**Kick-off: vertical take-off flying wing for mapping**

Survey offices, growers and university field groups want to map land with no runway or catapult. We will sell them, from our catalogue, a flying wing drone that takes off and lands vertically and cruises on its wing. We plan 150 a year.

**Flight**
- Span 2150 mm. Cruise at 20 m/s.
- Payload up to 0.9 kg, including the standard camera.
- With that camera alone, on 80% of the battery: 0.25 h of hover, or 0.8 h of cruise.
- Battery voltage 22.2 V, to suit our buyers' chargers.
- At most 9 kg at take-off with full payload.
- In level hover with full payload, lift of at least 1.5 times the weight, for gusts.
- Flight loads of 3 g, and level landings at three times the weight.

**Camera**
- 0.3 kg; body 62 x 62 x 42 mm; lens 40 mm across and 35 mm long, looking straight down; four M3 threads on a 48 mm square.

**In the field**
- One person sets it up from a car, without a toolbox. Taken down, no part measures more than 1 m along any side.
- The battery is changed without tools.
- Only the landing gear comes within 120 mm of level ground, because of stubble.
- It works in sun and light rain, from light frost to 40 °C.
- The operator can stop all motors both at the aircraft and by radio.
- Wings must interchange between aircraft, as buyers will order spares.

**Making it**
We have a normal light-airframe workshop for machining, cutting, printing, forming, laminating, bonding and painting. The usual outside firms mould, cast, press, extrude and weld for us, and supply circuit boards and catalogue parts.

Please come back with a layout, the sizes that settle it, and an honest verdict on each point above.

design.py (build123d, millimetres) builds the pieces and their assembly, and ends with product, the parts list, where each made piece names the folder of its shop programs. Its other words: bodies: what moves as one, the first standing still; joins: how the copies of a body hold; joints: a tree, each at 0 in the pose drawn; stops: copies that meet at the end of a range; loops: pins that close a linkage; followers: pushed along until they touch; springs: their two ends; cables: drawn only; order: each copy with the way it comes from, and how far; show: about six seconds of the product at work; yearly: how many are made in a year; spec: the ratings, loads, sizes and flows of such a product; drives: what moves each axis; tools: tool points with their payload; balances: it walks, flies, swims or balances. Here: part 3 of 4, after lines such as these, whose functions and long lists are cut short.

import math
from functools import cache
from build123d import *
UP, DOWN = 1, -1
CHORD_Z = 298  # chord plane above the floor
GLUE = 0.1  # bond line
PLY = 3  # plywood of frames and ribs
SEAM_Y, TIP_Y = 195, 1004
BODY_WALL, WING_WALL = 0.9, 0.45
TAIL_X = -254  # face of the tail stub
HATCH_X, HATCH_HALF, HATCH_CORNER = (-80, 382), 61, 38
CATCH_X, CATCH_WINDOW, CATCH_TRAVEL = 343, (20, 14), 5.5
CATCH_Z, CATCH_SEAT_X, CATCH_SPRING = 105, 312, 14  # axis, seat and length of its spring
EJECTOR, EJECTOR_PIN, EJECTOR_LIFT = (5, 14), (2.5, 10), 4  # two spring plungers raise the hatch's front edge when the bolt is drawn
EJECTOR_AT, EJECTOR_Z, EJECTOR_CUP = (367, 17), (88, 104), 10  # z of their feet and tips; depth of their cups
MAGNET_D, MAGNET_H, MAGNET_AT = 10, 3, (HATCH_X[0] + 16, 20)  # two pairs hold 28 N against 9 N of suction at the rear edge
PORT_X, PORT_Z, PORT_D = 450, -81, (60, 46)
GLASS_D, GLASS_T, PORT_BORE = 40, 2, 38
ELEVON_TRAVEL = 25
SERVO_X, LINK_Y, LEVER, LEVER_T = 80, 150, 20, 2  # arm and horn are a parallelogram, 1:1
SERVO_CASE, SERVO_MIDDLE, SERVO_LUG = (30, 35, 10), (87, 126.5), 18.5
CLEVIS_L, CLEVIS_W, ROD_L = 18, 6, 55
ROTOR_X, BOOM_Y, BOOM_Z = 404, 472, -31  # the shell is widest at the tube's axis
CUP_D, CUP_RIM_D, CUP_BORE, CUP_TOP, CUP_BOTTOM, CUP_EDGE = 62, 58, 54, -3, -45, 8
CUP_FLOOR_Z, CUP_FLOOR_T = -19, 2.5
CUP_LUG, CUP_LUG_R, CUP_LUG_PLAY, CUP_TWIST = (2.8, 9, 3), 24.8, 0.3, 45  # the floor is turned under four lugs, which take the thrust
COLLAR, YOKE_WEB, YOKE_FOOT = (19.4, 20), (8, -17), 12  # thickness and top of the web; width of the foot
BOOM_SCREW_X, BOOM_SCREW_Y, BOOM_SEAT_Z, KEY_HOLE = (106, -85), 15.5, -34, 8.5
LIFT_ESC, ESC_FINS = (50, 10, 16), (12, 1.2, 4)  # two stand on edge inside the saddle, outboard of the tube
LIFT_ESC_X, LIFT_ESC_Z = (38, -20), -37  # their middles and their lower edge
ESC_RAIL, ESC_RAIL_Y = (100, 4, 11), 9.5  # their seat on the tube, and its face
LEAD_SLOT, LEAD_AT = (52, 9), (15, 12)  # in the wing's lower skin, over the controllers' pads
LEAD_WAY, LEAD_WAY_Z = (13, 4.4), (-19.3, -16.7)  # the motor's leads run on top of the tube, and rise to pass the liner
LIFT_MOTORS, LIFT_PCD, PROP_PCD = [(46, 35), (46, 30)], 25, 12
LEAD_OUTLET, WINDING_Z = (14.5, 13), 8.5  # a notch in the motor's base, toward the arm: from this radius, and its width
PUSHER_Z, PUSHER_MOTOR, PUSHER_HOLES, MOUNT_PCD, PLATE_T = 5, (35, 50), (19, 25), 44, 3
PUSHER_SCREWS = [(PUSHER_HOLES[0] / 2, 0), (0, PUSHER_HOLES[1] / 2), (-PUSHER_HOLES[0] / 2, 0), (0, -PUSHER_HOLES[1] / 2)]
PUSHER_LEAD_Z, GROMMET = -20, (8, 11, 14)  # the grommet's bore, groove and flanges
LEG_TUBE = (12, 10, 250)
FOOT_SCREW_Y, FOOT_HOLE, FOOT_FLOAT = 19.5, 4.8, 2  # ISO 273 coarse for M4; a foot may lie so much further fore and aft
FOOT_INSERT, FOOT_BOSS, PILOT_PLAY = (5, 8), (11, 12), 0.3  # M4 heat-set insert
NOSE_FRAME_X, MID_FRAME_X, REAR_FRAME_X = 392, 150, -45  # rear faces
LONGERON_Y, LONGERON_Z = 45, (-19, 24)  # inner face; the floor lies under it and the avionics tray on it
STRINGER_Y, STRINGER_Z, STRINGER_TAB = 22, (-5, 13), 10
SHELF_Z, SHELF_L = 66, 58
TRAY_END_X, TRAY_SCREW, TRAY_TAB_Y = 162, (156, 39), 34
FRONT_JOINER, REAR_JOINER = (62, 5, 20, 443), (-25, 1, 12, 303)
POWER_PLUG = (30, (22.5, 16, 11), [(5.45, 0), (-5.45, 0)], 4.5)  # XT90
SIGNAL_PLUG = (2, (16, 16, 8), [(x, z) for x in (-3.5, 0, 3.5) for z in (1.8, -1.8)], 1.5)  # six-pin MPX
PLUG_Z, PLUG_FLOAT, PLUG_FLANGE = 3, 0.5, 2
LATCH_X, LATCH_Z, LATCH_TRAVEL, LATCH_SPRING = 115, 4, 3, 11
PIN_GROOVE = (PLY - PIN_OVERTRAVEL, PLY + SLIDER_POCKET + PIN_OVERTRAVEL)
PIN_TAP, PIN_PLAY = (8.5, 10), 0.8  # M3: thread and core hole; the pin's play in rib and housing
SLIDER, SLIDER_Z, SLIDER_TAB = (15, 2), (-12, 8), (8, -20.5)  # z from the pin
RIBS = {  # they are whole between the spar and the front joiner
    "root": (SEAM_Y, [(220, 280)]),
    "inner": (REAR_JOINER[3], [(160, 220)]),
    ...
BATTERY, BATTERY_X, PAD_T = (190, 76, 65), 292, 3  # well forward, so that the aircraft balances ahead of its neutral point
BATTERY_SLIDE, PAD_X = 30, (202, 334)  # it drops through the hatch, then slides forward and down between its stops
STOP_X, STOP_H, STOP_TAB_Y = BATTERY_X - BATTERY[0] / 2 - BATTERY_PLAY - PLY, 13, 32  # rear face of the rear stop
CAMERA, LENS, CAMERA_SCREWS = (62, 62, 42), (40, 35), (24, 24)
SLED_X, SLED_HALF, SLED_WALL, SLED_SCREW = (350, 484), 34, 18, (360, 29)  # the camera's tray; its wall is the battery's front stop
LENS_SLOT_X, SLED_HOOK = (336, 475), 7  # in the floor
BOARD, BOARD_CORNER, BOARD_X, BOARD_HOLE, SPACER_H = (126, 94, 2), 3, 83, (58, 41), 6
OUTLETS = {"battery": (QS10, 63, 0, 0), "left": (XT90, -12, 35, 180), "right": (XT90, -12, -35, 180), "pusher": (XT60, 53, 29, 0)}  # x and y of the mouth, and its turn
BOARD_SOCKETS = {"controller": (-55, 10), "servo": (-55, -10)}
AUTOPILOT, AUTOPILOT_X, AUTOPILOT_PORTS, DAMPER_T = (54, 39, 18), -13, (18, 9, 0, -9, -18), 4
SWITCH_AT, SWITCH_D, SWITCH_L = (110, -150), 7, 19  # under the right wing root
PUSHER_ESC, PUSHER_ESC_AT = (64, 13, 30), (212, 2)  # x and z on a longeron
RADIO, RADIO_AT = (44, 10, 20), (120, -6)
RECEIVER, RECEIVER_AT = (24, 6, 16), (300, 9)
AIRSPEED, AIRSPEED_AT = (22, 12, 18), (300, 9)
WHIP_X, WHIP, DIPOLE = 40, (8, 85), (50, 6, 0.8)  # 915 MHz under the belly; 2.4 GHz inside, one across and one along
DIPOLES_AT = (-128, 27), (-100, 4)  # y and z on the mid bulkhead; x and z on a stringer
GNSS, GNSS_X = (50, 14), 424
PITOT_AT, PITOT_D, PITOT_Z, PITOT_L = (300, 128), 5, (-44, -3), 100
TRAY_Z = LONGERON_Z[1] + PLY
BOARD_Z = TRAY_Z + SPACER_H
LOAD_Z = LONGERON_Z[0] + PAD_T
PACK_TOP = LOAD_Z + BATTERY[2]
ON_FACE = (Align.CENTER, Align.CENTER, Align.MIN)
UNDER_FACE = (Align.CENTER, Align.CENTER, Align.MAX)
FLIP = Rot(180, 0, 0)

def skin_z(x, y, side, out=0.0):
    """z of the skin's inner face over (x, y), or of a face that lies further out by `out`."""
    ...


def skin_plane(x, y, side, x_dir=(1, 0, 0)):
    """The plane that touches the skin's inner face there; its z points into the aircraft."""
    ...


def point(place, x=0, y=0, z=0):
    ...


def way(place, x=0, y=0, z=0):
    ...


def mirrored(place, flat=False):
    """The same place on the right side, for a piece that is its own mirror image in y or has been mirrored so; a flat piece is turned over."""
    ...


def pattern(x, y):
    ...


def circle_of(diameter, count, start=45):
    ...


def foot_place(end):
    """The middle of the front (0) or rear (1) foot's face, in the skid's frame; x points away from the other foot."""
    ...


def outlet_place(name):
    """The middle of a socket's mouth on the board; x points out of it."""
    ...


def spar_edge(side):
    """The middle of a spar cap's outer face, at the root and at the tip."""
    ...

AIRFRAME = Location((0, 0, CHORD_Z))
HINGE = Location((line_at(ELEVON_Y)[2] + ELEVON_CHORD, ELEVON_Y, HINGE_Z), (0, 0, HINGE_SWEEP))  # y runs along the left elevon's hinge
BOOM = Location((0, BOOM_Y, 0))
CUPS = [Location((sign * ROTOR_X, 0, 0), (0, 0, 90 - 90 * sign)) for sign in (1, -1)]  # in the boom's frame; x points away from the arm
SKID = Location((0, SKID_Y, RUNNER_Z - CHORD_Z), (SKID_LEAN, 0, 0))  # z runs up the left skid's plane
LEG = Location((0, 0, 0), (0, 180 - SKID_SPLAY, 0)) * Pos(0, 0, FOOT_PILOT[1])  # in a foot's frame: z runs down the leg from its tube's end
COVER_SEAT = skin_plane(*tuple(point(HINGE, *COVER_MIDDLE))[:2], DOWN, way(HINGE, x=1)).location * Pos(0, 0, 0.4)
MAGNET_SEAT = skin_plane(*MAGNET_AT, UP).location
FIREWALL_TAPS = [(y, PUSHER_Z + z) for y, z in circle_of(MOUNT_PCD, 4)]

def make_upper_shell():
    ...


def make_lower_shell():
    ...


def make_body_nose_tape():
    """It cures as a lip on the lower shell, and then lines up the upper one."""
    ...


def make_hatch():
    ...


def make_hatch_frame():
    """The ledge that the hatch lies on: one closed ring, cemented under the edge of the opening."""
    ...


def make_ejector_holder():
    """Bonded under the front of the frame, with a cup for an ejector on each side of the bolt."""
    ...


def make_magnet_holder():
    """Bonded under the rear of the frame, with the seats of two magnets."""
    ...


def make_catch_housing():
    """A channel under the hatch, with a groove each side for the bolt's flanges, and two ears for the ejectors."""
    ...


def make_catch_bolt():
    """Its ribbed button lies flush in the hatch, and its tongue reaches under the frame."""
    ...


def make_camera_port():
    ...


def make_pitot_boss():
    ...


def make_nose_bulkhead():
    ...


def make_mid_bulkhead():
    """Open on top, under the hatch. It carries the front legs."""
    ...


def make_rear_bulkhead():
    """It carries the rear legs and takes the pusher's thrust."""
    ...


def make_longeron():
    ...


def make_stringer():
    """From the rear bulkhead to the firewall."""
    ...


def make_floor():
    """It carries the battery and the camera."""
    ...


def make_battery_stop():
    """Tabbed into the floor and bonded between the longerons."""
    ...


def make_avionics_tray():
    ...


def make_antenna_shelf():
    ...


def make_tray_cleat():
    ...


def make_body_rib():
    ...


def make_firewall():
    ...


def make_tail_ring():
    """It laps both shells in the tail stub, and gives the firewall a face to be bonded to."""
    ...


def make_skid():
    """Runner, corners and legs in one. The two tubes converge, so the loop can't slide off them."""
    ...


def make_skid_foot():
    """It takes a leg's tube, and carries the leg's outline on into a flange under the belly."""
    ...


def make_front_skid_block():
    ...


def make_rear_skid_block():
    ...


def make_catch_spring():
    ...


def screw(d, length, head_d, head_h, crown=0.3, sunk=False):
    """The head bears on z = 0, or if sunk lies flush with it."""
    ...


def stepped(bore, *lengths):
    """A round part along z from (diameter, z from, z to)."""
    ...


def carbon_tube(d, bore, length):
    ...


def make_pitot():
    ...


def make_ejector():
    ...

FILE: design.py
def make_ejector_pin():
    with BuildPart() as part:
        Cylinder(EJECTOR_PIN[0] / 2, EJECTOR_PIN[1], align=UNDER_FACE)
        fillet(edges().sort_by(Axis.Z)[-1], 0.8)
    return part.part


def make_dipole():
    with BuildPart() as part:
        Box(*DIPOLE, align=ON_FACE)
    return part.part


def make_whip():
    """It bears on the belly at z = 0, and its M7 stud stands inside."""
    with BuildPart() as part:
        add(stepped(0, (SWITCH_D, 0, 7), (12, -8, 0), (WHIP[0], -WHIP[1], -8)))
        fillet(edges().sort_by(Axis.Z)[0], 3)
    return part.part


# ---------------------------------------------------------------- places, on the left side where there are two


def facing(at, direction, x_dir=None):
    return Plane(at, x_dir=x_dir, z_dir=direction).location


def copies(piece, *places):
    return [AIRFRAME * place * piece for place in places]


def pairs(piece, *places, flat=False):
    """The left copies, then the right ones."""
    return copies(piece, *places, *(mirrored(place, flat) for place in places))


def spar_cap_place(side):
    root, tip = spar_edge(side)
    run = (tip - root).normalized()
    return facing((root + tip) / 2, (Vector(0, 0, 1) - run * run.Z) * side, run)


def joiner_place(joiner, y=0):
    return facing((joiner[0], y, joiner[1]), (0, 1, 0))


def rib_place(name):
    return Pos(0, RIBS[name][0] + PLY / 2, 0)


def on_longeron(size, at, side):
    return Pos(at[0], side * (LONGERON_Y + PLY + GLUE / 2 + size[1] / 2), at[1])


def root_places(plug):
    return Pos(plug[0], SEAM_Y, PLUG_Z), Location((plug[0], -SEAM_Y, PLUG_Z), (0, 0, 180))


ROTORS = [BOOM * place * Pos(0, 0, CUP_FLOOR_Z) for place in CUPS]
CONTROLLERS = [BOOM * Pos(x, ESC_RAIL_Y + GLUE + LIFT_ESC[1] / 2, LIFT_ESC_Z) for x in LIFT_ESC_X]
RAIL = BOOM * Pos(sum(LIFT_ESC_X) / 2, 0)
FEET = [SKID * foot_place(end) for end in (0, 1)]
PROP_SEATS = [rotor * Pos(0, 0, motor[1]) for rotor, motor in zip(ROTORS, LIFT_MOTORS)]
PUSHER = facing((TAIL_X, 0, PUSHER_Z), (-1, 0, 0), (0, -1, 0))
PUSHER_BASE = PUSHER * Pos(0, 0, PLATE_T)
PUSHER_SEAT = PUSHER_BASE * Pos(0, 0, PUSHER_MOTOR[1])
ARM = HINGE * facing((SERVO_X, LINK_Y, 0), (0, 1, 0), (0, 0, -1))
CLEVISES = [HINGE * facing((x, LINK_Y, -LEVER), (0, 1, 0), (toward, 0, 0)) for x, toward in ((SERVO_X, -1), (0, 1))]
SLIDER_PLACE = Pos(LATCH_X, SEAM_Y - sum(PIN_GROOVE) / 2, LATCH_Z)
PIN_PLACE = facing((LATCH_X, SEAM_Y, LATCH_Z), (0, -1, 0))
BOARD_PLACE = Pos(BOARD_X, 0, BOARD_Z)
BOARD_POSTS = [Pos(BOARD_X + x, y, TRAY_Z) for x, y in pattern(*BOARD_HOLE)]
MOUTHS = {name: BOARD_PLACE * outlet_place(name) for name in OUTLETS}
FOOT_SCREWS = [foot * Pos(0, side * FOOT_SCREW_Y) * FLIP for foot in FEET for side in (1, -1)]
SWITCH_SEAT = skin_plane(*SWITCH_AT, DOWN).location * FLIP * Pos(0, 0, -0.015)
CLEATS = [Pos(*TRAY_SCREW, LONGERON_Z[1]), Pos(*SLED_SCREW, LONGERON_Z[0] - PLY)]
WHIP_SEAT = skin_plane(WHIP_X, 0, DOWN).location * Pos(0, 0, -BODY_WALL - 0.015)
DIPOLE_PLACES = [
    facing((MID_FRAME_X + PLY + GLUE / 2, *DIPOLES_AT[0]), (1, 0, 0), (0, 1, 0)),
    facing((DIPOLES_AT[1][0], -STRINGER_Y - PLY - GLUE / 2, DIPOLES_AT[1][1]), (0, -1, 0), (1, 0, 0)),
]
SERVO_WAY = [Vector(SIGNAL_PLUG[0], y, PLUG_Z + 5) for y in (BOOM_Y, 510)] + [point(HINGE, SERVO_MIDDLE[0], y) for y in (70, SERVO_MIDDLE[1] - SERVO_CASE[1] / 2)]


# ---------------------------------------------------------------- the product

GREY, DARK_GREY, BLACK, ALUMINIUM = "#687072 gloss paint", "#3d4344 paint", "black plastic", "aluminium 6061-T6"
SIDES = ("left", "right")


def made(name, material, finish, **more):
    return {name: {"folder": name.lower().replace(" ", "_"), "material": material, "finish": finish, **more}}


def handed(name, material, finish, **more):
    return made(f"Left {name}", material, finish, **more) | made(f"Right {name}", material, finish, **more)


def bought(name, what, grams, material, finish, **more):
    return {name: {"bought": what, "grams": grams, "material": material, "finish": finish, **more}}


def tapped(d, pitch, spots, start, end, male=False):
    return [{"male": male, "d": d, "pitch": pitch, "from": [x, y, start], "to": [x, y, end]} for x, y in spots]


def named(name, count):
    return [f"{name}-{k + 1}" for k in range(count)]


def own(side, name, count=1):
    """One side's copies of a piece that both sides have."""
    return named(name, 2 * count)[count:] if side == "right" else named(name, count)


def hand(side, name):
    return [f"{side.capitalize()} {name}-1"]

def at(p, side="left"):
    """A point of the airframe, on that side, above the floor."""
    x, y, z = p
    return [x, y if side == "left" else -y, z + CHORD_Z]


def toward(v, side="left"):
    x, y, z = v
    return [x, y if side == "left" else -y, z]


def joined(how, firsts, seconds):
    return [[a, b, how] for a in firsts for b in seconds]


def paired(how, firsts, seconds):
    return [[a, b, how] for a, b in zip(firsts, seconds)]


def put(names, direction=None, travel=0, **more):
    return {"put": names, **({"from": list(direction), "travel": travel} if direction else {}), **more}


def group(name, *steps_):
    return {"group": name, "steps": list(steps_)}


def lead(body, d, colour, *corners, side="left"):
    """A cable through these corners, which are rounded to more than three diameters."""
    points = [Vector(*at(p, side)) for p in corners]
    runs = [(b - a).normalized() for a, b in zip(points, points[1:])]
    through = [(points[0], runs[0])]
    for corner, before, after in zip(points[1:], runs, runs[1:]):
        cut = max(3.2 * d * math.tan(math.radians(before.get_angle(after)) / 2), 1.5 * d)
        through += [(corner - before * cut, before), (corner + after * cut, after)]
    through.append((points[-1], runs[-1]))
    return {"d": d, "finish": f"{colour} rubber", "through": [[body, list(p), list(run)] for p, run in through]}


FRONT_LIFT_NAME = "brushless outrunner motor 4116 520 KV 22.2 V 1100 W"  # 45 N at 8960 rpm and 49 A; hover takes 23 N, and 26 N with the rated payload
LIFT_NAME = "brushless outrunner motor 4110 460 KV 22.2 V 750 W"  # 35 N at 7900 rpm and 34 A; hover takes 13 N
PUSHER_NAME = "brushless outrunner motor 2826 520 KV 22.2 V 900 W"  # 31 N static at 9000 rpm and 39 A; cruise takes about 9 N
QS10_NAME = "QS10-S anti-spark connector pair 210 A, angled socket on the board"
XT90_NAME = "XT90 connector pair 90 A, angled XT90PW socket on the board"
XT60_NAME = "XT60 connector pair 60 A, angled XT60PW socket on the board"
FOAM_NAME = "two-part polyurethane resin that rises to a rigid foam of 30 kg/m3"
EJECTOR_NAME = "spring plunger unit with pin, 5 x 14, stroke 5, 1.5 to 3 N"
SERVO_NAME = "thin wing servo 30 x 35 x 10, 5 V, 0.7 N m, metal gears"
LIFT_RATINGS = [{"rated": 0.68, "peak": 0.87, "speed": 53760}, {"rated": 0.5, "peak": 0.68, "speed": 47400}]  # 38 A, 49 A and 8960 rpm in front; 24 A, 34 A and 7900 rpm behind
RIB_NAMES = [f"{name.capitalize()} rib" for name in RIBS]
SHELLS = ["Upper shell-1", "Lower shell-1"]
BULKHEADS = ["Nose bulkhead-1", "Mid bulkhead-1", "Rear bulkhead-1"]
SKID_BLOCKS = ["Front skid block-1", "Rear skid block-1"]
BOARD_OUTLETS = ["Battery socket-1", "Wing feed socket-1", "Wing feed socket-2", "Pusher feed socket-1"]
PROPS = {"left": ["Lift propeller CW-1", "Lift propeller CCW-1"], "right": ["Lift propeller CCW-2", "Lift propeller CW-2"]}
ENDS = ("front", "rear")

pieces = {}
for entry in [
    *(made(name, "ASA", GREY) for name in ("Upper shell", "Lower shell", "Hatch", "Elevon skin")),
    made("Hatch frame", "ASA", "#687072 plastic"),
    *(handed(name, "ASA", GREY) for name in ("upper skin", "lower skin", "boom")),
    *(handed(name, "PA12", GREY) for name in ("winglet", "servo cover")),
    handed("elevon", "cedar", GREY),
    *(made(name, "PA12", GREY) for name in ("Camera port", "Catch bolt", "Boom plug")),
    *(made(name, "PA12", BLACK) for name in ("Ejector holder", "Magnet holder", "Catch housing", "Tail ring", "Pitot boss", "Tray cleat", "Camera tray", "Front skid block", "Rear skid block", "Latch housing", "Plug cage", "Servo frame", "Horn", "Cup liner", "Boom yoke", "Controller rail")),
    *(made(name, "plywood", "plywood") for name in ("Nose bulkhead", "Mid bulkhead", "Rear bulkhead", "Longeron", "Stringer", "Floor", "Battery stop", "Avionics tray", "Antenna shelf", "Body rib", *RIB_NAMES, "Spar web", "Rear web", "Front sleeve plug", "Rear sleeve plug")),
    made("Hinge ply", "fabric", "#687072 fabric"),  # aramid cloth
    made("Firewall", ALUMINIUM, "black anodised", threads=[{"male": False, "d": 3, "pitch": 0.5, "from": [0, y, z], "to": [PLATE_T, y, z]} for y, z in FIREWALL_TAPS]),
    *(made(name, ALUMINIUM, "black anodised") for name in ("Cross mount", "Cup floor", "Hardpoint")),
    made("Skid", "PA6", DARK_GREY),
    made("Skid foot", "PA12", DARK_GREY),
    made("Latch pin", "stainless steel 303", "stainless steel", threads=tapped(3, 0.5, [(0, 0)], 0, PIN_TAP[0])),
    *(made(name, "stainless steel 304", "stainless steel") for name in ("Latch slider", "Latch spring", "Catch spring")),
    made("Power board", "FR4", "green"),
    *(made(name, "foam", "black foam") for name in ("Battery pad", "Damper")),
    bought("Front joiner", "carbon tube 20 x 18 x 883", 82, "carbon fibre", BLACK),
    bought("Rear joiner", "carbon tube 12 x 10 x 603", 32, "carbon fibre", BLACK),
    bought("Boom tube", "carbon tube 16 x 14 x 780", 57, "carbon fibre", BLACK),
    bought("Leg tube", "carbon tube 12 x 10 x 250", 13.4, "carbon fibre", BLACK),
    bought("Front body sleeve", "glass epoxy sleeve tube for 20 mm joiners, 389 long", 23, "glass fibre", "#b9b48a plastic"),
    bought("Rear body sleeve", "glass epoxy sleeve tube for 12 mm joiners, 389 long", 14, "glass fibre", "#b9b48a plastic"),
    bought("Front wing sleeve", "glass epoxy sleeve tube for 20 mm joiners, 250 long", 15, "glass fibre", "#b9b48a plastic"),
    bought("Rear wing sleeve", "glass epoxy sleeve tube for 12 mm joiners, 110 long", 4, "glass fibre", "#b9b48a plastic"),
    bought("Spar cap", "pultruded carbon strip 8 x 1", 11, "carbon fibre", BLACK),
    *(bought(f"{part} nose tape", f"woven glass tape 25 x {length}, laid in with epoxy", round(length / 110), "glass fibre", "#b9b48a plastic") for part, length in (("Body", 630), ("Left", 890), ("Right", 890))),
    *(bought(f"{side} {part} foam", f"{FOAM_NAME}, {litres} litres", round(30 * litres), "rigid polyurethane", "#e6d9a8 plastic") for side in ("Left", "Right") for part, litres in (("inner", 2.5), ("outer", 2.3))),
    *(
        bought(f"{name} stator", what, grams[0], "aluminium", "black anodised", threads=tapped(3, 0.5, circle_of(LIFT_PCD, 4), 0, 5))
        | bought(f"{name} rotor", what, grams[1], "aluminium", "black anodised", threads=tapped(3, 0.5, circle_of(PROP_PCD, 2, 90), height, height - 6.5))
        for name, what, grams, (_, height) in zip(("Front lift", "Lift"), (FRONT_LIFT_NAME, LIFT_NAME), ((104, 71), (85, 60)), LIFT_MOTORS)
    ),
    bought("Pusher stator", PUSHER_NAME, 110, "aluminium", "black anodised", threads=tapped(3, 0.5, PUSHER_SCREWS, 0, 6.5)),
    bought("Pusher rotor", PUSHER_NAME, 80, "aluminium", "black anodised", threads=tapped(6, 1, [(0, 0)], PUSHER_MOTOR[1] + 21, PUSHER_MOTOR[1] + 8, male=True)),
    bought("Lift propeller CW", "carbon propeller 15 x 5 inch, clockwise", 22, "carbon fibre", BLACK),
    bought("Lift propeller CCW", "carbon propeller 15 x 5 inch, anticlockwise", 22, "carbon fibre", BLACK),
    bought("Pusher propeller", "carbon propeller 13 x 8 inch", 24, "carbon fibre", BLACK),
    bought("Lift controller", "brushless speed controller (ESC) 60 A 22.2 V, coated against rain, with finned heat sink", 24, "aluminium", "black anodised"),
    bought("Pusher controller", "brushless speed controller (ESC) 60 A 22.2 V", 55, "FR4", "#1d2f66 plastic"),
    bought("Servo", SERVO_NAME, 23, "aluminium", "black anodised"),
    bought("Servo arm", SERVO_NAME, 2, "aluminium", "#b02020 anodised"),
    bought("Clevis", "aluminium clevis M2 with 2 mm eyes", 1, "aluminium", "aluminium", threads=[{"male": False, "d": 2, "pitch": 0.4, "from": [CLEVIS_L, 0, 0], "to": [CLEVIS_L - 7.5, 0, 0]}]),
    bought("Clevis pin", "ground clevis pin 2 f7 x 5 with M2 end", 0.4, "stainless steel", "stainless steel", threads=tapped(2, 0.4, [(0, 0)], -CLEVIS_W - 3.5, 1 - CLEVIS_W, male=True)),
    bought("Horn bush", "brass bush 2 H7 x 3 x 2", 0.07, "brass", "brass"),
    bought("Boom spacer", "aluminium spacer 7 x 4.2 x 30", 2, "aluminium", "aluminium"),
    bought("Boom washer", "small washer ISO 7092, 4.3 x 8 x 0.5", 0.14, "steel", "zinc steel"),
    bought("Battery", "high-energy lithium polymer battery 6S 22.2 V 19 Ah 12C with protection and thermistor", 1900, "PVC", "#202428 plastic"),
    bought("Ejector", EJECTOR_NAME, 1, "stainless steel", "stainless steel"),
    bought("Ejector pin", EJECTOR_NAME, 0.4, "stainless steel", "stainless steel"),
    bought("Grommet", "EPDM grommet 8 x 11 for a 3 mm wall", 0.6, "rubber", "black rubber"),
    bought("Battery strap", "hook-and-loop strap 20 x 400", 7, "fabric", "#b02020 fabric", flexible=True),
    bought("Battery socket", QS10_NAME, 24, "PA6", BLACK),
    bought("Battery plug", QS10_NAME, 26, "PA6", BLACK),
    bought("Wing feed socket", XT90_NAME, 7, "PA6", "yellow plastic"),
    bought("Wing feed plug", XT90_NAME, 7, "PA6", "yellow plastic"),
    bought("Pusher feed socket", XT60_NAME, 3.5, "PA6", "yellow plastic"),
    bought("Pusher feed plug", XT60_NAME, 3.5, "PA6", "yellow plastic"),
    bought("Power socket", "XT90 panel connector with flange, female, 90 A", 8, "PA6", "yellow plastic"),
    bought("Power plug", "XT90 connector, male, 90 A", 7, "PA6", "yellow plastic"),
    bought("Signal socket", "MPX six-pin panel connector with flange, female", 3, "PA6", "green plastic"),
    bought("Signal plug", "MPX six-pin connector, male", 3, "PA6", "green plastic"),
    bought("Autopilot", "flight controller with IMU and barometer, 5 V 2 W", 42, "aluminium", "#d86a18 anodised"),
    bought("GNSS", "GNSS receiver with compass, 5 V", 32, "ABS", BLACK),
    bought("Radio", "telemetry radio module 915 MHz, 5 V", 24, "ABS", BLACK),
    bought("Receiver", "2.4 GHz control receiver module, 5 V", 5, "FR4", "#1d2f66 plastic"),
    bought("Whip antenna", "quarter-wave whip antenna 915 MHz, panel mount M7, with coaxial lead", 10, "TPE", BLACK, threads=tapped(SWITCH_D, 0.75, [(0, 0)], 7, 0, male=True)),
    bought("Antenna nut", "panel nut M7 x 0.75", 0.6, "brass", "chrome", threads=tapped(SWITCH_D, 0.75, [(0, 0)], 0, 1.8)),
    bought("Dipole", "self-adhesive dipole antenna 2.4 GHz with coaxial lead", 1, "FR4", BLACK),
    bought("Airspeed sensor", "digital airspeed sensor module, 5 V", 6, "FR4", BLACK),
    bought("Pitot", "pitot-static tube, bent, 5 x 100", 7, "aluminium", "aluminium"),
    bought("Camera", "mapping camera 24 MP with 35 mm lens, 5 V 4 W", 300, "aluminium", "black anodised", threads=tapped(3, 0.5, pattern(*CAMERA_SCREWS), 0, 6.5)),
    bought("Camera glass", "optical window 40 x 2", 6, "glass", "clear"),
    bought("Safety switch", "panel push switch M7, 30 V 1 A", 3, "PA6", "red plastic", threads=tapped(SWITCH_D, 0.75, [(0, 0)], 4, 0, male=True)),
    bought("Switch nut", "panel nut M7 x 0.75", 0.6, "brass", "chrome", threads=tapped(SWITCH_D, 0.75, [(0, 0)], 0, 1.8)),
    bought("Camera tray screw", "nylon countersunk screw M3 x 12", 0.12, "PA6", "white plastic", threads=tapped(3, 0.5, [(0, 0)], -12, -2, male=True)),  # no metal lies under the pack; the tray's toe takes the forward load
    bought("Board spacer", "nylon spacer 6 x 3.2 x 6", 0.2, "PA6", "white plastic"),
    # Screws into metal go in with medium threadlocker; the boom screws, which clamp their spacers, with 1.5 N m
    {name: {"bought": size} for name, size in {
        "Magnet": "MAGNET 10x3", "Pushrod": "ROD M2x55", "Pushrod nut": "ISO4032 M2", "Clevis nut": "ISO10511 M2",
        "Servo screw": "TAPPING 2.2x6.5", "Cover screw": "TAPPING 2.2x6.5", "Motor screw": "ISO4762 M3x6", "Propeller screw": "ISO7380 M3x12",
        "Boom screw": "ISO4762 M4x35", "Boom nut": "CLINCH M4", "Skid screw": "ISO4762 M4x12", "Skid washer": "ISO7089 M4", "Skid insert": "INSERT M4x8",
        "Pin screw": "ISO7380 M3x10", "Pin washer": "ISO7089 M3", "Pusher screw": "ISO10642 M3x8", "Mount screw": "ISO7380 M3x8",
        "Propeller washer": "ISO7089 M6", "Propeller nut": "ISO7040 M6", "Board screw": "ISO7380 M3x16", "Board nut": "ISO10511 M3",
        "Tray screw": "ISO7380 M3x8", "Tray insert": "INSERT M3x6", "Camera screw": "ISO10642 M3x8",
    }.items()},
]:
    pieces |= entry

bodies = {
    "body": [*SHELLS],
    "hatch": ["Hatch-1", "Catch housing-1", "Catch spring-1", "Magnet-3", "Magnet-4"],
    "hatch catch": ["Catch bolt-1"],
    "pusher": ["Pusher rotor-1", "Pusher propeller-1", "Propeller washer-1", "Propeller nut-1"],
}
joins = [
    ["Upper shell-1", "Lower shell-1", "glue"],
    *joined("glue", SHELLS, [*BULKHEADS, *named("Body rib", 2), "Tail ring-1", "Body nose tape-1"]),
    ["Firewall-1", "Tail ring-1", "glue"],
    *joined("glue", named("Longeron", 2), [*BULKHEADS, "Floor-1", "Battery stop-1", "Front body sleeve-1", "Rear body sleeve-1"]),
    *joined("glue", named("Body rib", 2), [*BULKHEADS[1:], "Front body sleeve-1", "Rear body sleeve-1"]),
    *joined("glue", named("Stringer", 2), ["Rear bulkhead-1", "Firewall-1"]),
    *joined("glue", ["Floor-1"], [*BULKHEADS[:2], "Battery pad-1", "Battery stop-1", "Tray cleat-2", "Tray cleat-4"]),
    *joined("glue", ["Lower shell-1"], [*SKID_BLOCKS, "Camera port-1", "Pitot boss-1"]),
    *joined("glue", ["Hatch frame-1"], ["Upper shell-1", *BULKHEADS[1:], "Ejector holder-1", "Magnet holder-1"]),
    *joined("glue", ["Ejector holder-1"], named("Ejector", 2)),
    *joined("glue", ["Magnet holder-1"], named("Magnet", 2)),
    *joined("glue", ["Hatch-1"], ["Catch housing-1", "Magnet-3", "Magnet-4"]),
    *joined("glue", ["Antenna shelf-1"], ["Nose bulkhead-1", "GNSS-1"]),
    *joined("glue", ["Damper-1"], ["Avionics tray-1", "Autopilot-1"]),
    *joined("glue", ["Longeron-1"], ["Tray cleat-1", "Pusher controller-1", "Airspeed sensor-1"]),
    *joined("glue", ["Longeron-2"], ["Tray cleat-3", "Radio-1", "Receiver-1"]),
    *paired("glue", SKID_BLOCKS, BULKHEADS[1:]),
    *paired("glue", named("Dipole", 2), ["Mid bulkhead-1", "Stringer-2"]),
    *paired("press", named("Tray insert", 4), named("Tray cleat", 4)),  # knurled and melted in
    *paired("press", named("Skid insert", 8), 2 * [block for block in SKID_BLOCKS for _ in range(2)]),  # knurled and melted in
    *joined("tie", named("Battery strap", 2), ["Battery-1", "Floor-1"]),  # closed by hook and loop
    *joined("solder", BOARD_OUTLETS, ["Power board-1"]),
    ["Camera glass-1", "Camera port-1", "glue"],
    ["Pitot-1", "Pitot boss-1", "glue"],
]
joints = [
    {"name": "pusher", "type": "hinge", "on": "body", "moves": "pusher", "at": at(PUSHER_SEAT.position), "axis": [-1, 0, 0]},
    {"name": "hatch", "type": "slide", "on": "body", "moves": "hatch", "at": at((CATCH_X, 0, CATCH_Z)), "axis": [0, 0, 1], "range": [0, 80], "comes_out": True, "after": {"hatch catch": CATCH_TRAVEL}, "holds_by": ["Catch bolt-1", "Hatch frame-1"]},  # the magnets hold its rear edge too
    {"name": "hatch catch", "type": "slide", "on": "hatch", "moves": "hatch catch", "at": at((CATCH_X, 0, CATCH_Z)), "axis": [-1, 0, 0], "range": [0, CATCH_TRAVEL]},
]
stops = [
    {"joint": "hatch", "at": 0, "between": ["Hatch-1", "Hatch frame-1"]},
    *({"joint": "hatch catch", "at": end, "between": ["Catch bolt-1", "Hatch-1"]} for end in (0, CATCH_TRAVEL)),
]
springs = [{"copy": "Catch spring-1", "from": ["hatch", at((CATCH_SEAT_X, 0, CATCH_Z))], "to": ["hatch catch", at((CATCH_SEAT_X + CATCH_SPRING, 0, CATCH_Z))]}]
drives = [{"joint": "pusher", "by": ["Pusher stator-1", "Pusher rotor-1"], "rated": 0.6, "peak": 0.75, "speed": 54000, "brake": False}]  # 9000 rpm
loops, followers = [], []

# Supply rails, all from the 6S pack (228 A) through 8 AWG leads and the QS10 plug, which is the main disconnect:
#   22.2 V, 51 A in hover, 90 A in transition and 205 A with all five motors at their peak; the power board measures it
#   22.2 V, 26 A in hover and 83 A at peak, to each wing: 80 A fuse on the board -> XT90 -> 10 AWG pair -> XT90 at the root
#       -> a 14 AWG pair to each 60 A lift controller (49 A in front, 34 A behind) -> three 14 AWG phases -> lift motor
#   22.2 V, 39 A: 50 A fuse on the board -> XT60 -> 14 AWG pair -> 60 A pusher controller -> three 14 AWG phases through the grommet -> pusher motor
#   5 V, 3 A, avionics: step-down converter with its own fuse, ahead of the motors' fuses -> lead with current and voltage sense -> autopilot
#       -> GNSS and compass, airspeed sensor, receiver, telemetry radio, camera and safety switch, each on its own lead
#   5 V, 3 A, servos: second fused converter -> autopilot's servo rail -> five-core lead -> MPX plug at each root -> elevon servo
# Each controller has a signal lead from the autopilot. The motors have no brakes or encoders (back EMF);
# each servo has its own potentiometer. The safety switch and the radio's stop switch cut all five motor signals.
# Coaxial leads run from the telemetry radio to the whip, and from the receiver to its two dipoles.
# The pack's leads leave its rear end side by side, 180 mm from the compass.
BOARD_TOP, ESC_Y, ESC_TOP = BOARD_Z + BOARD[2], LONGERON_Y + PLY + PUSHER_ESC[1] / 2, PUSHER_ESC_AT[1] + PUSHER_ESC[2] / 2
PORT_LEVEL, LOOM_Z, CORE_D = TRAY_Z + DAMPER_T + AUTOPILOT[2] / 2, 20, 1.2
POLES, CORES, PHASES = (("red", 1), ("black", -1)), ("red", "black", "yellow"), ("red", "black", "blue")
AWG8, AWG10, AWG14 = 6.5, 5, 3.5  # over the silicone
PHASE_PADS = [(-0.6, -1.8), (3, -1.8), (1.5, -5.2)]  # y and z on a lift controller's outer end, from its supply pads
LANES = (58.5, 62, 65.5)  # y of the looms that run forward beside the longerons
PACK_LEAD_X, LEAD_Z, ESC_REAR = 240, PACK_TOP + 21, PUSHER_ESC_AT[0] - PUSHER_ESC[0] / 2
PUSHER_WAY = [(ESC_REAR, ESC_Y, -6), (170, ESC_Y, -6), (150, 66, -6), (90, 63, -11), (-70, 63, -11), (-170, 0, PUSHER_LEAD_Z), (TAIL_X - PLATE_T - 2, 0, PUSHER_LEAD_Z)]


def loom(body, *corners, side="left", cores=CORES):
    """Thin cores side by side."""
    shift = lambda k: Vector(1, 1, 1) * ((len(cores) - 1) / 2 - k) * CORE_D * 0.9
    return [lead(body, CORE_D, colour, *(Vector(corner) + shift(k) for corner in corners), side=side) for k, colour in enumerate(cores)]


def from_autopilot(port, y, *corners, **more):
    x = AUTOPILOT_X + AUTOPILOT_PORTS[port]
    return loom("body", (x, AUTOPILOT[1] / 2 - 1.5, PORT_LEVEL), (x, y, PORT_LEVEL), *((x if cx is None else cx, cy, cz) for cx, cy, cz in corners), **more)


def terminal(name, pole):
    """Where the plus (1) or minus (-1) lead leaves a plug on the board."""
    _, pitch, *_, grip = OUTLETS[name][0]
    return point(MOUTHS[name], grip, -pole * pitch / 2)


def pack_lead(colour, pole):
    end, y = terminal("battery", pole), -pole * (AWG8 / 2 + GLUE)
    return lead("body", AWG8, colour, (PACK_LEAD_X, y, PACK_TOP), (PACK_LEAD_X, y, LEAD_Z), (PACK_LEAD_X - 31, y, LEAD_Z), end + Vector(14, 0, 0), end)


def pusher_feed(colour, pole):
    start, y, x = terminal("pusher", pole), ESC_Y - 2 * pole, ESC_REAR + 16 + 5 * pole
    return lead("body", AWG14, colour, start, (start.X + 13 + 2 * pole, start.Y, start.Z), (start.X + 19 + 2 * pole, y, start.Z), (x, y, start.Z), (x, y, ESC_TOP))


def wing_feed(colour, pole, side):
    """The outer lead slopes down from the plug, and the inner one clears the board first."""
    start = terminal(side, pole)
    outer, y = abs(start.Y) > OUTLETS["left"][2], abs(start.Y)
    x = POWER_PLUG[0] + POWER_PLUG[2][not outer][0]
    way_down = [(x, 133, PLUG_Z)] if outer else [(x, 54, start.Z), (x, 92, PLUG_Z)]
    return lead("body", AWG10, colour, (start.X, y, start.Z), (x, y, start.Z), *way_down, (x, SEAM_Y - POWER_PLUG[1][1], PLUG_Z), side=side)


cables = [
    *(pack_lead(*pole) for pole in POLES),
    *(pusher_feed(*pole) for pole in POLES),
    *(wing_feed(*pole, side) for side in SIDES for pole in POLES),
    *(lead("body", AWG14, colour, *((x, y + dy, z + dz) for x, y, z in PUSHER_WAY)) for colour, (dy, dz) in zip(PHASES, circle_of(4.2, 3, 90))),
    *(core for (x, y), cores in zip(BOARD_SOCKETS.values(), ((*CORES, "white"), CORES[:2])) for core in loom("body", (BOARD_X + x, y, BOARD_TOP + 2), (BOARD_X + x, y, 59), (AUTOPILOT_X + 20, y, 59), (AUTOPILOT_X + 20, y, TRAY_Z + DAMPER_T + AUTOPILOT[2]), cores=cores)),
    *from_autopilot(1, 51, (None, LANES[0], LOOM_Z), (162, LANES[0], LOOM_Z), (170, LANES[0], 10), (ESC_REAR, LANES[0], 10)),
    *from_autopilot(2, 50, (None, LANES[1], LOOM_Z), (255, LANES[1], LOOM_Z), (274, 54, AIRSPEED_AT[1]), (AIRSPEED_AT[0] - AIRSPEED[0] / 2, 54, AIRSPEED_AT[1])),
    *from_autopilot(3, 49, (None, LANES[2], LOOM_Z), (GNSS_X, LANES[2], LOOM_Z), (GNSS_X, 46, SHELF_Z + PLY + 5), (GNSS_X, GNSS[0] / 2, SHELF_Z + PLY + 5)),
    *from_autopilot(1, 51, (None, LANES[0], LOOM_Z), (250, LANES[0], LOOM_Z), (274, 51, RECEIVER_AT[1] + 4), (RECEIVER_AT[0] - RECEIVER[0] / 2, 51, RECEIVER_AT[1] + 4), side="right"),
    *from_autopilot(2, 50, (None, 54, LOOM_Z), (RADIO_AT[0], 54, LOOM_Z), (RADIO_AT[0], 54, RADIO_AT[1] + RADIO[2] / 2), side="right"),
    *from_autopilot(3, 49, (None, LANES[2], LOOM_Z), (SWITCH_AT[0] - 25, LANES[2], LOOM_Z), (SWITCH_AT[0], -SWITCH_AT[1], LOOM_Z), (SWITCH_AT[0], -SWITCH_AT[1], point(SWITCH_SEAT, z=-SWITCH_L).Z), side="right"),
    *from_autopilot(4, 47, (None, LANES[1], LOOM_Z), (325, LANES[1], LOOM_Z), (340, 56, 31), (365, 41.5, 31), (NOSE_FRAME_X + 12, 41.5, 31), (NOSE_FRAME_X + 16, 20, 14), (PORT_X - CAMERA[0] / 2, 20, 14), side="right"),
    lead("body", 2.5, "black", (RADIO_AT[0] - RADIO[0] / 2, -53, -10), (84, -53, -10), (84, -53, -32), (WHIP_X, 0, -32), point(WHIP_SEAT, z=7)),
    lead("body", CORE_D, "grey", (RECEIVER_AT[0] - RECEIVER[0] / 2, -51, 6), (270, -51, 6), (250, -60, 6), (175, -60, 6), (175, *DIPOLES_AT[0]), point(DIPOLE_PLACES[0], z=DIPOLE[2])),
    lead("body", CORE_D, "grey", (RECEIVER_AT[0] - RECEIVER[0] / 2, -51, 3), (270, -51, 3), (250, -63, -10), (-70, -63, -10), point(DIPOLE_PLACES[1], z=25), point(DIPOLE_PLACES[1], z=DIPOLE[2])),
    *(  # hoses for total and static pressure
        lead("body", 2.5, "white", (x, PITOT_AT[1], PITOT_Z[1]), (x, PITOT_AT[1], AIRSPEED_AT[1]), (x, LONGERON_Y + PLY + AIRSPEED[1], AIRSPEED_AT[1]))
        for x in (PITOT_AT[0] - 1.3, PITOT_AT[0] + 1.3)
    ),
]

UPWARD, DOWNWARD, AHEAD, BEHIND = (0, 0, 1), (0, 0, -1), (1, 0, 0), (-1, 0, 0)
frame_steps, skid_steps, wing_steps, insert_steps = [], [], [], ([], [])

for side in SIDES:
    mine = lambda name, count=1: own(side, name, count)
    wing, out, inward = f"{side} wing", toward((0, 1, 0), side), toward((0, -1, 0), side)
    skins, boom, liners, yokes = hand(side, "upper skin") + hand(side, "lower skin"), hand(side, "boom"), mine("Cup liner", 2), mine("Boom yoke", 2)
    ribs = [mine(name)[0] for name in RIB_NAMES]
    hinge_axis, along, seat_down = toward(way(HINGE, y=1), side), toward(way(HINGE, x=1), side), toward(way(COVER_SEAT, z=-1), side)
    back_along = [-v for v in along]
    stators, rotors = (mine(f"Front lift {part}") + mine(f"Lift {part}") for part in ("stator", "rotor"))
    cores, tape = hand(side, "inner foam") + hand(side, "outer foam"), hand(side, "nose tape")
    clevises, caps, legs, feet = mine("Clevis", 2), mine("Spar cap", 2), mine("Leg tube", 2), mine("Skid foot", 2)

    bodies[wing] = [
        *skins, *cores, *tape, *boom, *liners, *yokes, *ribs, *caps, *stators, *hand(side, "winglet"), *hand(side, "servo cover"),
        *(copy for name in ("Spar web", "Rear web", "Hinge ply", "Front wing sleeve", "Rear wing sleeve", "Front sleeve plug", "Rear sleeve plug", "Latch pin", "Pin screw", "Pin washer", "Power plug", "Signal plug", "Servo frame", "Servo", "Boom tube", "Boom plug", "Controller rail") for copy in mine(name)),
        *(copy for name in ("Hardpoint", "Servo screw", "Cup floor", "Lift controller") for copy in mine(name, 2)),
        *mine("Cover screw", 4), *mine("Boom screw", 4), *mine("Boom washer", 4), *mine("Boom spacer", 4), *mine("Boom nut", 4), *mine("Motor screw", 8),
    ]
    bodies[f"{side} latch"] = mine("Latch slider")
    bodies[f"{side} ejector"] = mine("Ejector pin")
    bodies[f"{side} elevon"] = hand(side, "elevon") + mine("Elevon skin") + mine("Horn") + mine("Horn bush")
    bodies[f"{side} servo arm"] = mine("Servo arm")
    bodies[f"{side} pushrod"] = mine("Pushrod") + clevises + mine("Pushrod nut", 2) + mine("Clevis pin", 2) + mine("Clevis nut", 2)

    joins += [
        *joined("glue", mine("Body rib"), mine("Latch housing") + mine("Plug cage")),
        *joined("glue", mine("Skid"), legs + feet),  # the nylon is primed, and the tubes are potted in it
        *paired("glue", feet, legs),
        [*skins, "glue"],
        *joined("glue", skins, ribs + cores + tape + hand(side, "winglet")),
        *paired("glue", skins, caps),
        *joined("glue", mine("Spar web"), caps + cores + ribs[:4]),
        *joined("glue", ribs[:1], mine("Front wing sleeve") + mine("Rear wing sleeve") + mine("Power plug") + mine("Signal plug")),
        *joined("glue", mine("Front wing sleeve"), ribs[1:3] + mine("Front sleeve plug")),
        *joined("glue", mine("Rear wing sleeve"), ribs[1:2] + mine("Rear sleeve plug")),
        *joined("glue", mine("Hardpoint", 2), ribs[2:4]),
        *paired("press", mine("Boom nut", 4), [plate for plate in mine("Hardpoint", 2) for _ in range(2)]),  # self-clinching
        *joined("glue", skins[1:], mine("Servo frame") + mine("Rear web")),
        *joined("glue", mine("Hinge ply"), skins[:1] + mine("Rear web") + hand(side, "elevon") + mine("Elevon skin")),
        *joined("glue", hand(side, "elevon"), mine("Elevon skin") + mine("Horn")),
        *joined("glue", mine("Horn"), mine("Horn bush")),
        *joined("glue", mine("Boom tube"), liners + yokes + mine("Controller rail")),
        *joined("glue", boom, liners + yokes + mine("Boom plug")),
        *paired("glue", [yoke for yoke in yokes for _ in range(2)], mine("Boom spacer", 4)),
        *joined("glue", mine("Controller rail"), mine("Lift controller", 2)),
        *paired("glue", liners, mine("Cup floor", 2)),
    ]

    joints += [
        {"name": wing, "type": "slide", "on": "body", "moves": wing, "at": at((FRONT_JOINER[0], SEAM_Y, FRONT_JOINER[1]), side), "axis": out, "range": [0, FRONT_JOINER[3] - SEAM_Y + 10], "comes_out": True, "after": {f"{side} latch": LATCH_TRAVEL}, "holds_by": mine("Latch pin") + mine("Latch slider")},
        {"name": f"{side} latch", "type": "slide", "on": "body", "moves": f"{side} latch", "at": at(SLIDER_PLACE.position, side), "axis": [0, 0, 1], "range": [0, LATCH_TRAVEL]},
        {"name": f"{side} ejector", "type": "slide", "on": "body", "moves": f"{side} ejector", "at": at((*EJECTOR_AT, EJECTOR_Z[1]), side), "axis": [0, 0, 1], "range": [0, EJECTOR_LIFT]},
        {"name": f"{side} elevon", "type": "hinge", "on": wing, "moves": f"{side} elevon", "at": at(point(HINGE, y=LINK_Y), side), "axis": hinge_axis, "range": [-ELEVON_TRAVEL, ELEVON_TRAVEL], "flexes": mine("Hinge ply")[0]},
        {"name": f"{side} servo", "type": "hinge", "on": wing, "moves": f"{side} servo arm", "at": at(ARM.position, side), "axis": hinge_axis},
        {"name": f"{side} pushrod", "type": "hinge", "on": f"{side} servo arm", "moves": f"{side} pushrod", "at": at(CLEVISES[0].position, side), "axis": hinge_axis},
    ]
    loops.append({"between": [f"{side} pushrod", f"{side} elevon"], "at": at(CLEVISES[1].position, side), "axis": hinge_axis})
    followers.append({"joint": f"{side} ejector", "between": [*mine("Ejector pin"), "Catch housing-1"], "toward": 1})
    drives.append({"joint": f"{side} elevon", "by": mine("Servo") + mine("Servo arm"), "rated": 0.4, "peak": 0.7, "speed": 460, "brake": False})
    stops += [
        {"joint": wing, "at": 0, "between": ribs[:1] + mine("Body rib")},
        *({"joint": f"{side} latch", "at": end, "between": mine("Latch slider") + mine("Latch housing")} for end in (0, LATCH_TRAVEL)),
    ]
    springs.append({"copy": mine("Latch spring")[0], "from": ["body", at(point(SLIDER_PLACE, z=SLIDER_Z[1] + LATCH_SPRING), side)], "to": [f"{side} latch", at(point(SLIDER_PLACE, z=SLIDER_Z[1]), side)]})

    root_in, root_out, plus = SEAM_Y - SIGNAL_PLUG[1][1], SEAM_Y + SIGNAL_PLUG[1][1], 1 if side == "left" else -1
    over, ducts_end, pads_y, pads_z = PLUG_Z + 2.5, RIBS["inner boom"][0] + PLY + 5, BOOM_Y + LEAD_AT[1], LIFT_ESC_Z + LIFT_ESC[2]
    for k, (end, sign) in enumerate(zip(ENDS, (1, -1))):
        rotor = f"{side} {end} rotor"
        bodies[rotor] = [rotors[k], PROPS[side][k], *mine("Propeller screw", 4)[2 * k : 2 * k + 2]]
        joints.append({"name": rotor, "type": "hinge", "on": wing, "moves": rotor, "at": at(PROP_SEATS[k].position, side), "axis": [0, 0, 1]})
        drives.append({"joint": rotor, "by": [stators[k], rotors[k]], **LIFT_RATINGS[k], "brake": False})
        level, (inner_end, outer_end) = PLUG_Z + sign * 1.8, (LIFT_ESC_X[k] + away * sign * LIFT_ESC[0] / 2 for away in (-1, 1))
        for colour, pole in POLES:
            pin_x = POWER_PLUG[0] + pole * plus * POWER_PLUG[2][0][0]
            drop = pin_x if sign > 0 else inner_end - 5 + pole * plus * 2.5
            bend = [] if sign > 0 else [(pin_x, ducts_end, level)]
            cables.append(lead(wing, AWG14, colour, (pin_x, root_out, level), *bend, (drop, pads_y, level), (drop, pads_y, pads_z), side=side))
        pin_x, drop = SIGNAL_PLUG[0] + sign * 3.5, inner_end + (3 if sign > 0 else -12)
        cables.append(lead(wing, 1.6, "white", (pin_x, root_out, over), (pin_x, ducts_end, over), (drop, pads_y, over), (drop, pads_y, pads_z), side=side))
        collar_x, liner_x = BOOM_SCREW_X[k] - sign * (COLLAR[1] / 2 + 2), ROTOR_X - CUP_D / 2 - 4
        for colour, lane, (pad_y, pad_z) in zip(PHASES, (-1, 0, 1), PHASE_PADS):
            y, start = BOOM_Y + lane * (AWG14 + GLUE), (pads_y + pad_y, pads_z + pad_z)
            to_motor = [(sign * x, y, z) for x, z in ((liner_x - 20, LEAD_WAY_Z[0]), (liner_x, LEAD_WAY_Z[1]), (ROTOR_X - LEAD_OUTLET[0], LEAD_WAY_Z[1]))]
            cables.append(lead(wing, AWG14, colour, (outer_end, *start), (outer_end + sign * 6, *start), (collar_x, y, LEAD_WAY_Z[0]), *to_motor, side=side))
    cables += [
        *from_autopilot(0, 50, (SIGNAL_PLUG[0], 92, PLUG_Z), (SIGNAL_PLUG[0], root_in, PLUG_Z), side=side, cores=("white", *CORES, "white")),
        *(
            lead(wing, CORE_D, colour, (SIGNAL_PLUG[0] + dx, root_out, over), (SIGNAL_PLUG[0] + dx, ducts_end, over), *(p + Vector(dx, 0, 0) for p in SERVO_WAY[1:]), side=side)
            for colour, dx in (("orange", 1.3), ("red", 0), ("brown", -1.3))
        ),
    ]

    frame_steps += [
        put(mine("Body rib"), out, 30),
        put(mine("Power socket") + mine("Signal socket"), inward, 25), put(mine("Plug cage"), inward, 25),
        group(
            f"{side} latch",
            put(mine("Latch housing")), group(f"{side} slider", put(mine("Latch slider")), put(mine("Latch spring"), UPWARD, 8)), put([f"@{side} slider"], out, 10),
        ),
        put([f"@{side} latch"], inward, 20),
    ]
    skid_down, up_legs = toward(way(SKID, z=-1), side), [toward(way(foot * LEG, z=-1), side) for foot in FEET]
    skid_steps += [
        group(f"{side} skid", put(mine("Skid")), *(step for tube, foot, up in zip(legs, feet, up_legs) for step in (put([tube], up, LEG_TUBE[2]), put([foot], up, 35)))),
        put([f"@{side} skid"], skid_down, 30), put(mine("Skid washer", 4), skid_down, 10), put(mine("Skid screw", 4), skid_down, 20),
    ]
    for end, block_steps in enumerate(insert_steps):
        block_steps.append(put(mine("Skid insert", 4)[2 * end : 2 * end + 2], skid_down, 12))
    wing_steps += [
        group(
            wing,
            put(skins[1:]),
            put(mine("Servo frame"), UPWARD, 40), put(tape, UPWARD, 40),
            group(
                f"{side} wing frame",
                put(caps[1:]), put(mine("Spar web"), UPWARD, 50),
                group(
                    f"{side} boom ribs",
                    put(ribs[2:3]),
                    *(step for k in range(2) for step in (
                        group(f"{side} hardpoint {k + 1}", put([mine("Hardpoint", 2)[k]]), put(mine("Boom nut", 4)[2 * k : 2 * k + 2], UPWARD, 8)),
                        put([f"@{side} hardpoint {k + 1}"], out, 10),
                    )),
                    put(ribs[3:4], out, 15),
                ),
                put([f"@{side} boom ribs"], UPWARD, 60), put(ribs[1:2], UPWARD, 60), put(caps[:1], UPWARD, 20), put(ribs[4:], out, 20), put(ribs[:1], inward, 20),
                put(mine("Front wing sleeve") + mine("Rear wing sleeve"), inward, 260),
                put(mine("Front sleeve plug") + mine("Rear sleeve plug"), out, 8),
                put(mine("Latch pin"), inward, 25), put(mine("Pin washer"), out, 10), put(mine("Pin screw"), out, 15),
            ),
            put([f"@{side} wing frame"], UPWARD, 60),
            put(mine("Rear web"), UPWARD, 30),
            group(f"{side} elevon", put(hand(side, "elevon")), put(mine("Hinge ply"), UPWARD, 10), put(mine("Elevon skin"), UPWARD, 10)),
            put([f"@{side} elevon"], UPWARD, 40),
            put(hand(side, "winglet"), UPWARD, 30),
            put(skins[:1], UPWARD, 50),
            put(cores, in_place="poured"),
            put(mine("Power plug") + mine("Signal plug"), inward, 25),  # once the ducts' bars are drawn
            put(mine("Horn"), DOWNWARD, 10), put(mine("Horn bush"), hinge_axis, 6),
            group(
                f"{side} servo",
                put(hand(side, "servo cover")),
                group(f"{side} servo unit", put(mine("Servo")), put(mine("Servo arm"), hinge_axis, 15)),
                put([f"@{side} servo unit"], UPWARD, 30), put(mine("Servo screw", 2), UPWARD, 12),
            ),
            put([f"@{side} servo"], seat_down, 40),
            put(mine("Cover screw", 4), seat_down, 12),
            group(
                f"{side} pushrod",
                put(mine("Pushrod")), put(mine("Pushrod nut", 2)[:1], along, 12), put(mine("Pushrod nut", 2)[1:], back_along, 12), put(clevises[:1], along, 10), put(clevises[1:], back_along, 10),
            ),
            put([f"@{side} pushrod"], DOWNWARD, 20),
            put(mine("Clevis pin", 2), hinge_axis, 12), put(mine("Clevis nut", 2), [-v for v in hinge_axis], 6),
            group(
                f"{side} boom",
                put(boom), put(liners + yokes, UPWARD, 50), put(mine("Boom tube"), BEHIND, 2 * ROTOR_X + CUP_D), put(mine("Boom plug"), BEHIND, 10), put(mine("Boom spacer", 4), UPWARD, 35),
                *(put([floor], UPWARD, 30, turn={"at": at(rotor.position, side), "axis": [0, 0, 1], "angle": CUP_TWIST}) for floor, rotor in zip(mine("Cup floor", 2), ROTORS)),
                put(mine("Controller rail"), path=[toward((0, ESC_RAIL[1], 0), side), [0, 0, 35]]), put(mine("Lift controller", 2), UPWARD, 35),
            ),
            put([f"@{side} boom"], DOWNWARD, 50),
            put(mine("Boom washer", 4), DOWNWARD, 15), put(mine("Boom screw", 4), DOWNWARD, 45),
            put(stators + rotors, UPWARD, 40),
            put(mine("Motor screw", 8), DOWNWARD, 30),
        ),
        put([f"@{wing}"], out, FRONT_JOINER[3] - SEAM_Y + 10, aside={mine("Latch slider")[0]: [0, 0, LATCH_TRAVEL - 0.3]}),
    ]

order = [
    put(["Lower shell-1"]),
    put(["Body nose tape-1", "Pitot boss-1"], UPWARD, 30),
    put(["Safety switch-1"], way(SWITCH_SEAT, z=-1), 30), put(["Switch nut-1"], way(SWITCH_SEAT, z=1), 12),
    put(["Whip antenna-1"], way(WHIP_SEAT, z=-1), 12), put(["Antenna nut-1"], way(WHIP_SEAT, z=1), 12),
    put(["Camera port-1"], DOWNWARD, 30),
    put(["Camera glass-1"], DOWNWARD, 10),

    group(
        "frame",
        put(["Floor-1"]), put(["Battery stop-1"], UPWARD, 10), put(named("Longeron", 2), UPWARD, 20), put(["Nose bulkhead-1"], AHEAD, 110), put(["Mid bulkhead-1"], DOWNWARD, 90), put(["Rear bulkhead-1"], BEHIND, 20),
        put(["Front body sleeve-1", "Rear body sleeve-1"], (0, 1, 0), 260),
        put(named("Stringer", 2), BEHIND, 20), put(["Tail ring-1"], BEHIND, 20), put(["Firewall-1"], BEHIND, 20), put(["Grommet-1"], BEHIND, 10), put(["Antenna shelf-1"], AHEAD, 20),
        *(step for end, block, inserts in zip(ENDS, SKID_BLOCKS, insert_steps) for step in (group(f"{end} skid block", put([block]), *inserts), put([f"@{end} skid block"], DOWNWARD, 60))),
        put(["Dipole-1"], AHEAD, 10), put(["Dipole-2"], (0, -1, 0), 10),
        *(
            step for k, way_in in enumerate(2 * (UPWARD, DOWNWARD), 1)
            for step in (group(f"cleat {k}", put([f"Tray cleat-{k}"]), put([f"Tray insert-{k}"], UPWARD, 12)), put([f"@cleat {k}"], way_in, 30))
        ),
        put(["Battery pad-1"], UPWARD, 70), put(named("Battery strap", 2), in_place="threaded"),  # the straps stay open until the pack is in
        *frame_steps,
    ),
    put(["@frame"], UPWARD, 120),
    *skid_steps,
    put(["Pitot-1"], DOWNWARD, 30),
    group(
        "back",
        put(["Upper shell-1"]), put(["Hatch frame-1"], DOWNWARD, 120), put(["Ejector holder-1", "Magnet holder-1"], DOWNWARD, 120),
        *(put([name], toward(way(MAGNET_SEAT, z=-1), side), 12) for name, side in zip(named("Magnet", 2), SIDES)),
    ),
    put(["@back"], UPWARD, 130),
    group(
        "pusher",
        put(["Cross mount-1"]), put(["Pusher stator-1", "Pusher rotor-1"], BEHIND, 20), put(named("Pusher screw", 4), AHEAD, 12),
    ),
    put(["@pusher"], BEHIND, 30), put(named("Mount screw", 4), BEHIND, 15),
    put(["GNSS-1"], path=[[0, 0, 1], [-130, 0, 0], [0, 0, 110]]),  # all the equipment goes in and out through the hatch
    *(
        put([name], path=[[0, 0, LONGERON_Z[1] + 1 + size[2] / 2 - z], [0, -side * (LONGERON_Y + PLY + size[1] / 2), 0], [0, 0, 120]])
        for name, size, (x, z), side in (("Pusher controller-1", PUSHER_ESC, PUSHER_ESC_AT, 1), ("Airspeed sensor-1", AIRSPEED, AIRSPEED_AT, 1), ("Radio-1", RADIO, RADIO_AT, -1), ("Receiver-1", RECEIVER, RECEIVER_AT, -1))
    ),
    group("payload", put(["Camera tray-1"]), put(["Camera-1"], UPWARD, 50), put(named("Camera screw", 4), DOWNWARD, 12)),
    put(["@payload"], path=[[-SLED_HOOK - 3, 0, 0], [0, 0, PAD_T + 1], [-82, 0, 0], [0, 0, LENS[1] - 2], [-45, 0, 0], [0, 0, 150]]),
    put(named("Camera tray screw", 2), UPWARD, 15),
    group(
        "avionics",
        put(["Avionics tray-1"]), put(["Damper-1"], UPWARD, 10), put(["Autopilot-1"], UPWARD, 10), put(named("Board spacer", 4), UPWARD, 10),
        group("power board", put(["Power board-1"]), put(BOARD_OUTLETS, UPWARD, 10)),
        put(["@power board"], UPWARD, 30), put(named("Board screw", 4), UPWARD, 20), put(named("Board nut", 4), DOWNWARD, 10),
    ),
    put(["@avionics"], path=[[4, 0, 0], [0, 0, 130]]),
    put(named("Tray screw", 2), UPWARD, 15),
    put(named("Wing feed plug", 2), BEHIND, 12), put(["Pusher feed plug-1"], AHEAD, 10),
    put(["Battery-1"], path=[[0, 0, STOP_H - 1], [-BATTERY_SLIDE, 0, 0], [0, 0, 150]]),  # before the wings: its weight keeps the aircraft upright while only one is on
    put(["Front joiner-1", "Rear joiner-1"], (0, 1, 0), 650),
    *wing_steps,
    put(["Battery plug-1"], AHEAD, 16),
    put(PROPS["left"] + PROPS["right"], UPWARD, 20), put(named("Propeller screw", 8), UPWARD, 18),
    put(["Pusher propeller-1"], BEHIND, 30), put(["Propeller washer-1"], BEHIND, 20), put(["Propeller nut-1"], BEHIND, 20),
    group(
        "hatch",
        put(["Hatch-1"]), put(["Magnet-3", "Magnet-4"], DOWNWARD, 45),
        group("catch", put(["Catch housing-1"]), put(["Catch spring-1"], UPWARD, 14), put(["Catch bolt-1"], AHEAD, 60)),
        put(["@catch"], DOWNWARD, 30),
    ),
    put(named("Ejector", 2) + named("Ejector pin", 2), UPWARD, 15),
    put(["@hatch"], turn={"at": at((HATCH_X[1] - 3, 0, skin_z(HATCH_X[1], 0, UP))), "axis": [0, 1, 0], "angle": 1.5}, path=[[-CATCH_TRAVEL - 1, 0, 0.5], [0, 0, 80]]),  # tongue first
]


def lift(turns):
    """Diagonal rotors turn alike."""
    return {f"{side} {end} rotor": 360 * turns * (1 if "CCW" in prop else -1) for side in SIDES for end, prop in zip(ENDS, PROPS[side])}


def elevons(left, right):
    return {"left elevon": left, "right elevon": -right}


product = {
    "name": "VTOL flying wing drone, 2150 mm span",
    "yearly": 150,
    "pieces": pieces,
    "bodies": bodies,
    "joins": joins,
    "joints": joints,
    "stops": stops,
    "loops": loops,
    "followers": followers,
    "springs": springs,
    "drives": drives,
    "tools": [{"on": "Camera tray-1", "at": at((PORT_X, 0, LOAD_Z)), "payload_kg": 0.9}],  # the camera's 0.3 kg is part of it
    "balances": True,
    "cables": cables,
    "order": order,
    "show": [
        {"move": lift(4), "seconds": 2, "steady": True},  # take-off and hover
        {"move": lift(7) | {"pusher": 1440} | elevons(ELEVON_TRAVEL, ELEVON_TRAVEL), "seconds": 1.5, "steady": True},  # transition
        {"move": {"pusher": 2520} | elevons(-ELEVON_TRAVEL, ELEVON_TRAVEL), "seconds": 1, "steady": True},  # cruise, rolling one way
        {"move": {"pusher": 3600} | elevons(ELEVON_TRAVEL, -ELEVON_TRAVEL), "seconds": 1, "steady": True},  # and the other
        {"move": lift(10) | {"pusher": 3960} | elevons(0, 0), "seconds": 1.5, "steady": True},  # back to hover
    ],
    "spec": {
        "size": [None, 2150, None],
        "grams": 7200,
        "volts": 22.2,
        "watts": 1130,  # in hover; cruise at 20 m/s takes about 330 W
        "run_hours": 0.25,  # asked for in hover; 80% of the pack gives 0.30 at this mass, and about 1.0 in cruise
        "loads": [
            *({"on": stator, "newtons": newtons, "way": [0, 0, 1]} for name, newtons in (("Front lift stator", 45), ("Lift stator", 35)) for stator in named(name, 2)),
            {"on": "Pusher stator-1", "newtons": 31, "way": [1, 0, 0]},
        ],
    },
}

if __name__ == "__main__":
    tapping_screw, m3x8, sunk_m3x8 = screw(2.2, 6.5, 4.2, 1.8, 0.7), screw(3, 8, 5.7, 1.65, 1.4), screw(3, 8, 6.72, 1.86, sunk=True)
    assembly = Compound(
        children=[
            AIRFRAME * make_upper_shell(),  # Upper shell-1
            AIRFRAME * make_lower_shell(),  # Lower shell-1
            AIRFRAME * make_body_nose_tape(),  # Body nose tape-1
            AIRFRAME * make_hatch(),  # Hatch-1
            AIRFRAME * make_hatch_frame(),  # Hatch frame-1
            AIRFRAME * make_ejector_holder(),  # Ejector holder-1
            AIRFRAME * make_magnet_holder(),  # Magnet holder-1
            *pairs(make_ejector(), Pos(*EJECTOR_AT, EJECTOR_Z[0])),  # Ejector
            *pairs(make_ejector_pin(), Pos(*EJECTOR_AT, EJECTOR_Z[1])),  # Ejector pin
            AIRFRAME * make_catch_housing(),  # Catch housing-1
            AIRFRAME * make_catch_bolt(),  # Catch bolt-1
            AIRFRAME * facing((CATCH_SEAT_X, 0, CATCH_Z), AHEAD) * make_catch_spring(),  # Catch spring-1
            *pairs(magnet := stepped(0, (MAGNET_D, 0, MAGNET_H)), MAGNET_SEAT * Pos(0, 0, MAGNET_H + 0.45)),  # Magnet
            *pairs(magnet, MAGNET_SEAT * Pos(0, 0, 0.3)),  # Magnet
            AIRFRAME * make_camera_port(),  # Camera port-1
            AIRFRAME * Pos(PORT_X, 0, PORT_Z + 0.3) * stepped(0, (GLASS_D, 0, GLASS_T)),  # Camera glass-1
            AIRFRAME * make_pitot_boss(),  # Pitot boss-1
            AIRFRAME * Pos(*PITOT_AT) * make_pitot(),  # Pitot-1
            AIRFRAME * Pos(NOSE_FRAME_X, 0, 0) * make_nose_bulkhead(),  # Nose bulkhead-1
            AIRFRAME * Pos(MID_FRAME_X, 0, 0) * make_mid_bulkhead(),  # Mid bulkhead-1
            AIRFRAME * Pos(REAR_FRAME_X, 0, 0) * make_rear_bulkhead(),  # Rear bulkhead-1
            AIRFRAME * Pos(TAIL_X, 0, 0) * make_firewall(),  # Firewall-1
            AIRFRAME * make_tail_ring(),  # Tail ring-1
            AIRFRAME * facing((TAIL_X, 0, PUSHER_LEAD_Z), AHEAD) * stepped(GROMMET[0], (GROMMET[2], -1.5, 0), (GROMMET[1], 0, PLATE_T), (GROMMET[2], PLATE_T, PLATE_T + 1.5)),  # Grommet-1
            *pairs(make_longeron(), Pos(0, LONGERON_Y + PLY / 2, 0)),  # Longeron
            *pairs(make_stringer(), Pos(0, STRINGER_Y + PLY / 2, 0)),  # Stringer
            *pairs(make_body_rib(), Pos(0, SEAM_Y - PLY / 2, 0)),  # Body rib
            AIRFRAME * Pos(0, 0, LONGERON_Z[0] - PLY) * make_floor(),  # Floor-1
            AIRFRAME * Pos(STOP_X, 0, LONGERON_Z[0]) * make_battery_stop(),  # Battery stop-1
            AIRFRAME * Pos(NOSE_FRAME_X + PLY, 0, SHELF_Z) * make_antenna_shelf(),  # Antenna shelf-1
            AIRFRAME * Pos(0, 0, LONGERON_Z[1]) * make_avionics_tray(),  # Avionics tray-1
            *pairs(make_tray_cleat(), *CLEATS),  # Tray cleat
            *pairs(stepped(3, (4, -6, 0)), *CLEATS),  # Tray insert
            *pairs(m3x8, CLEATS[0] * Pos(0, 0, PLY)),  # Tray screw
            AIRFRAME * make_front_skid_block(),  # Front skid block-1
            AIRFRAME * make_rear_skid_block(),  # Rear skid block-1
            *pairs(make_skid(), SKID),  # Skid
            *pairs(carbon_tube(*LEG_TUBE), *(foot * LEG * Pos(0, 0, LEG_TUBE[2] / 2) for foot in FEET)),  # Leg tube
            *pairs(make_skid_foot(), *FEET),  # Skid foot
            *pairs(stepped(4, (FOOT_INSERT[0], -FOOT_INSERT[1], 0)), *FOOT_SCREWS),  # Skid insert
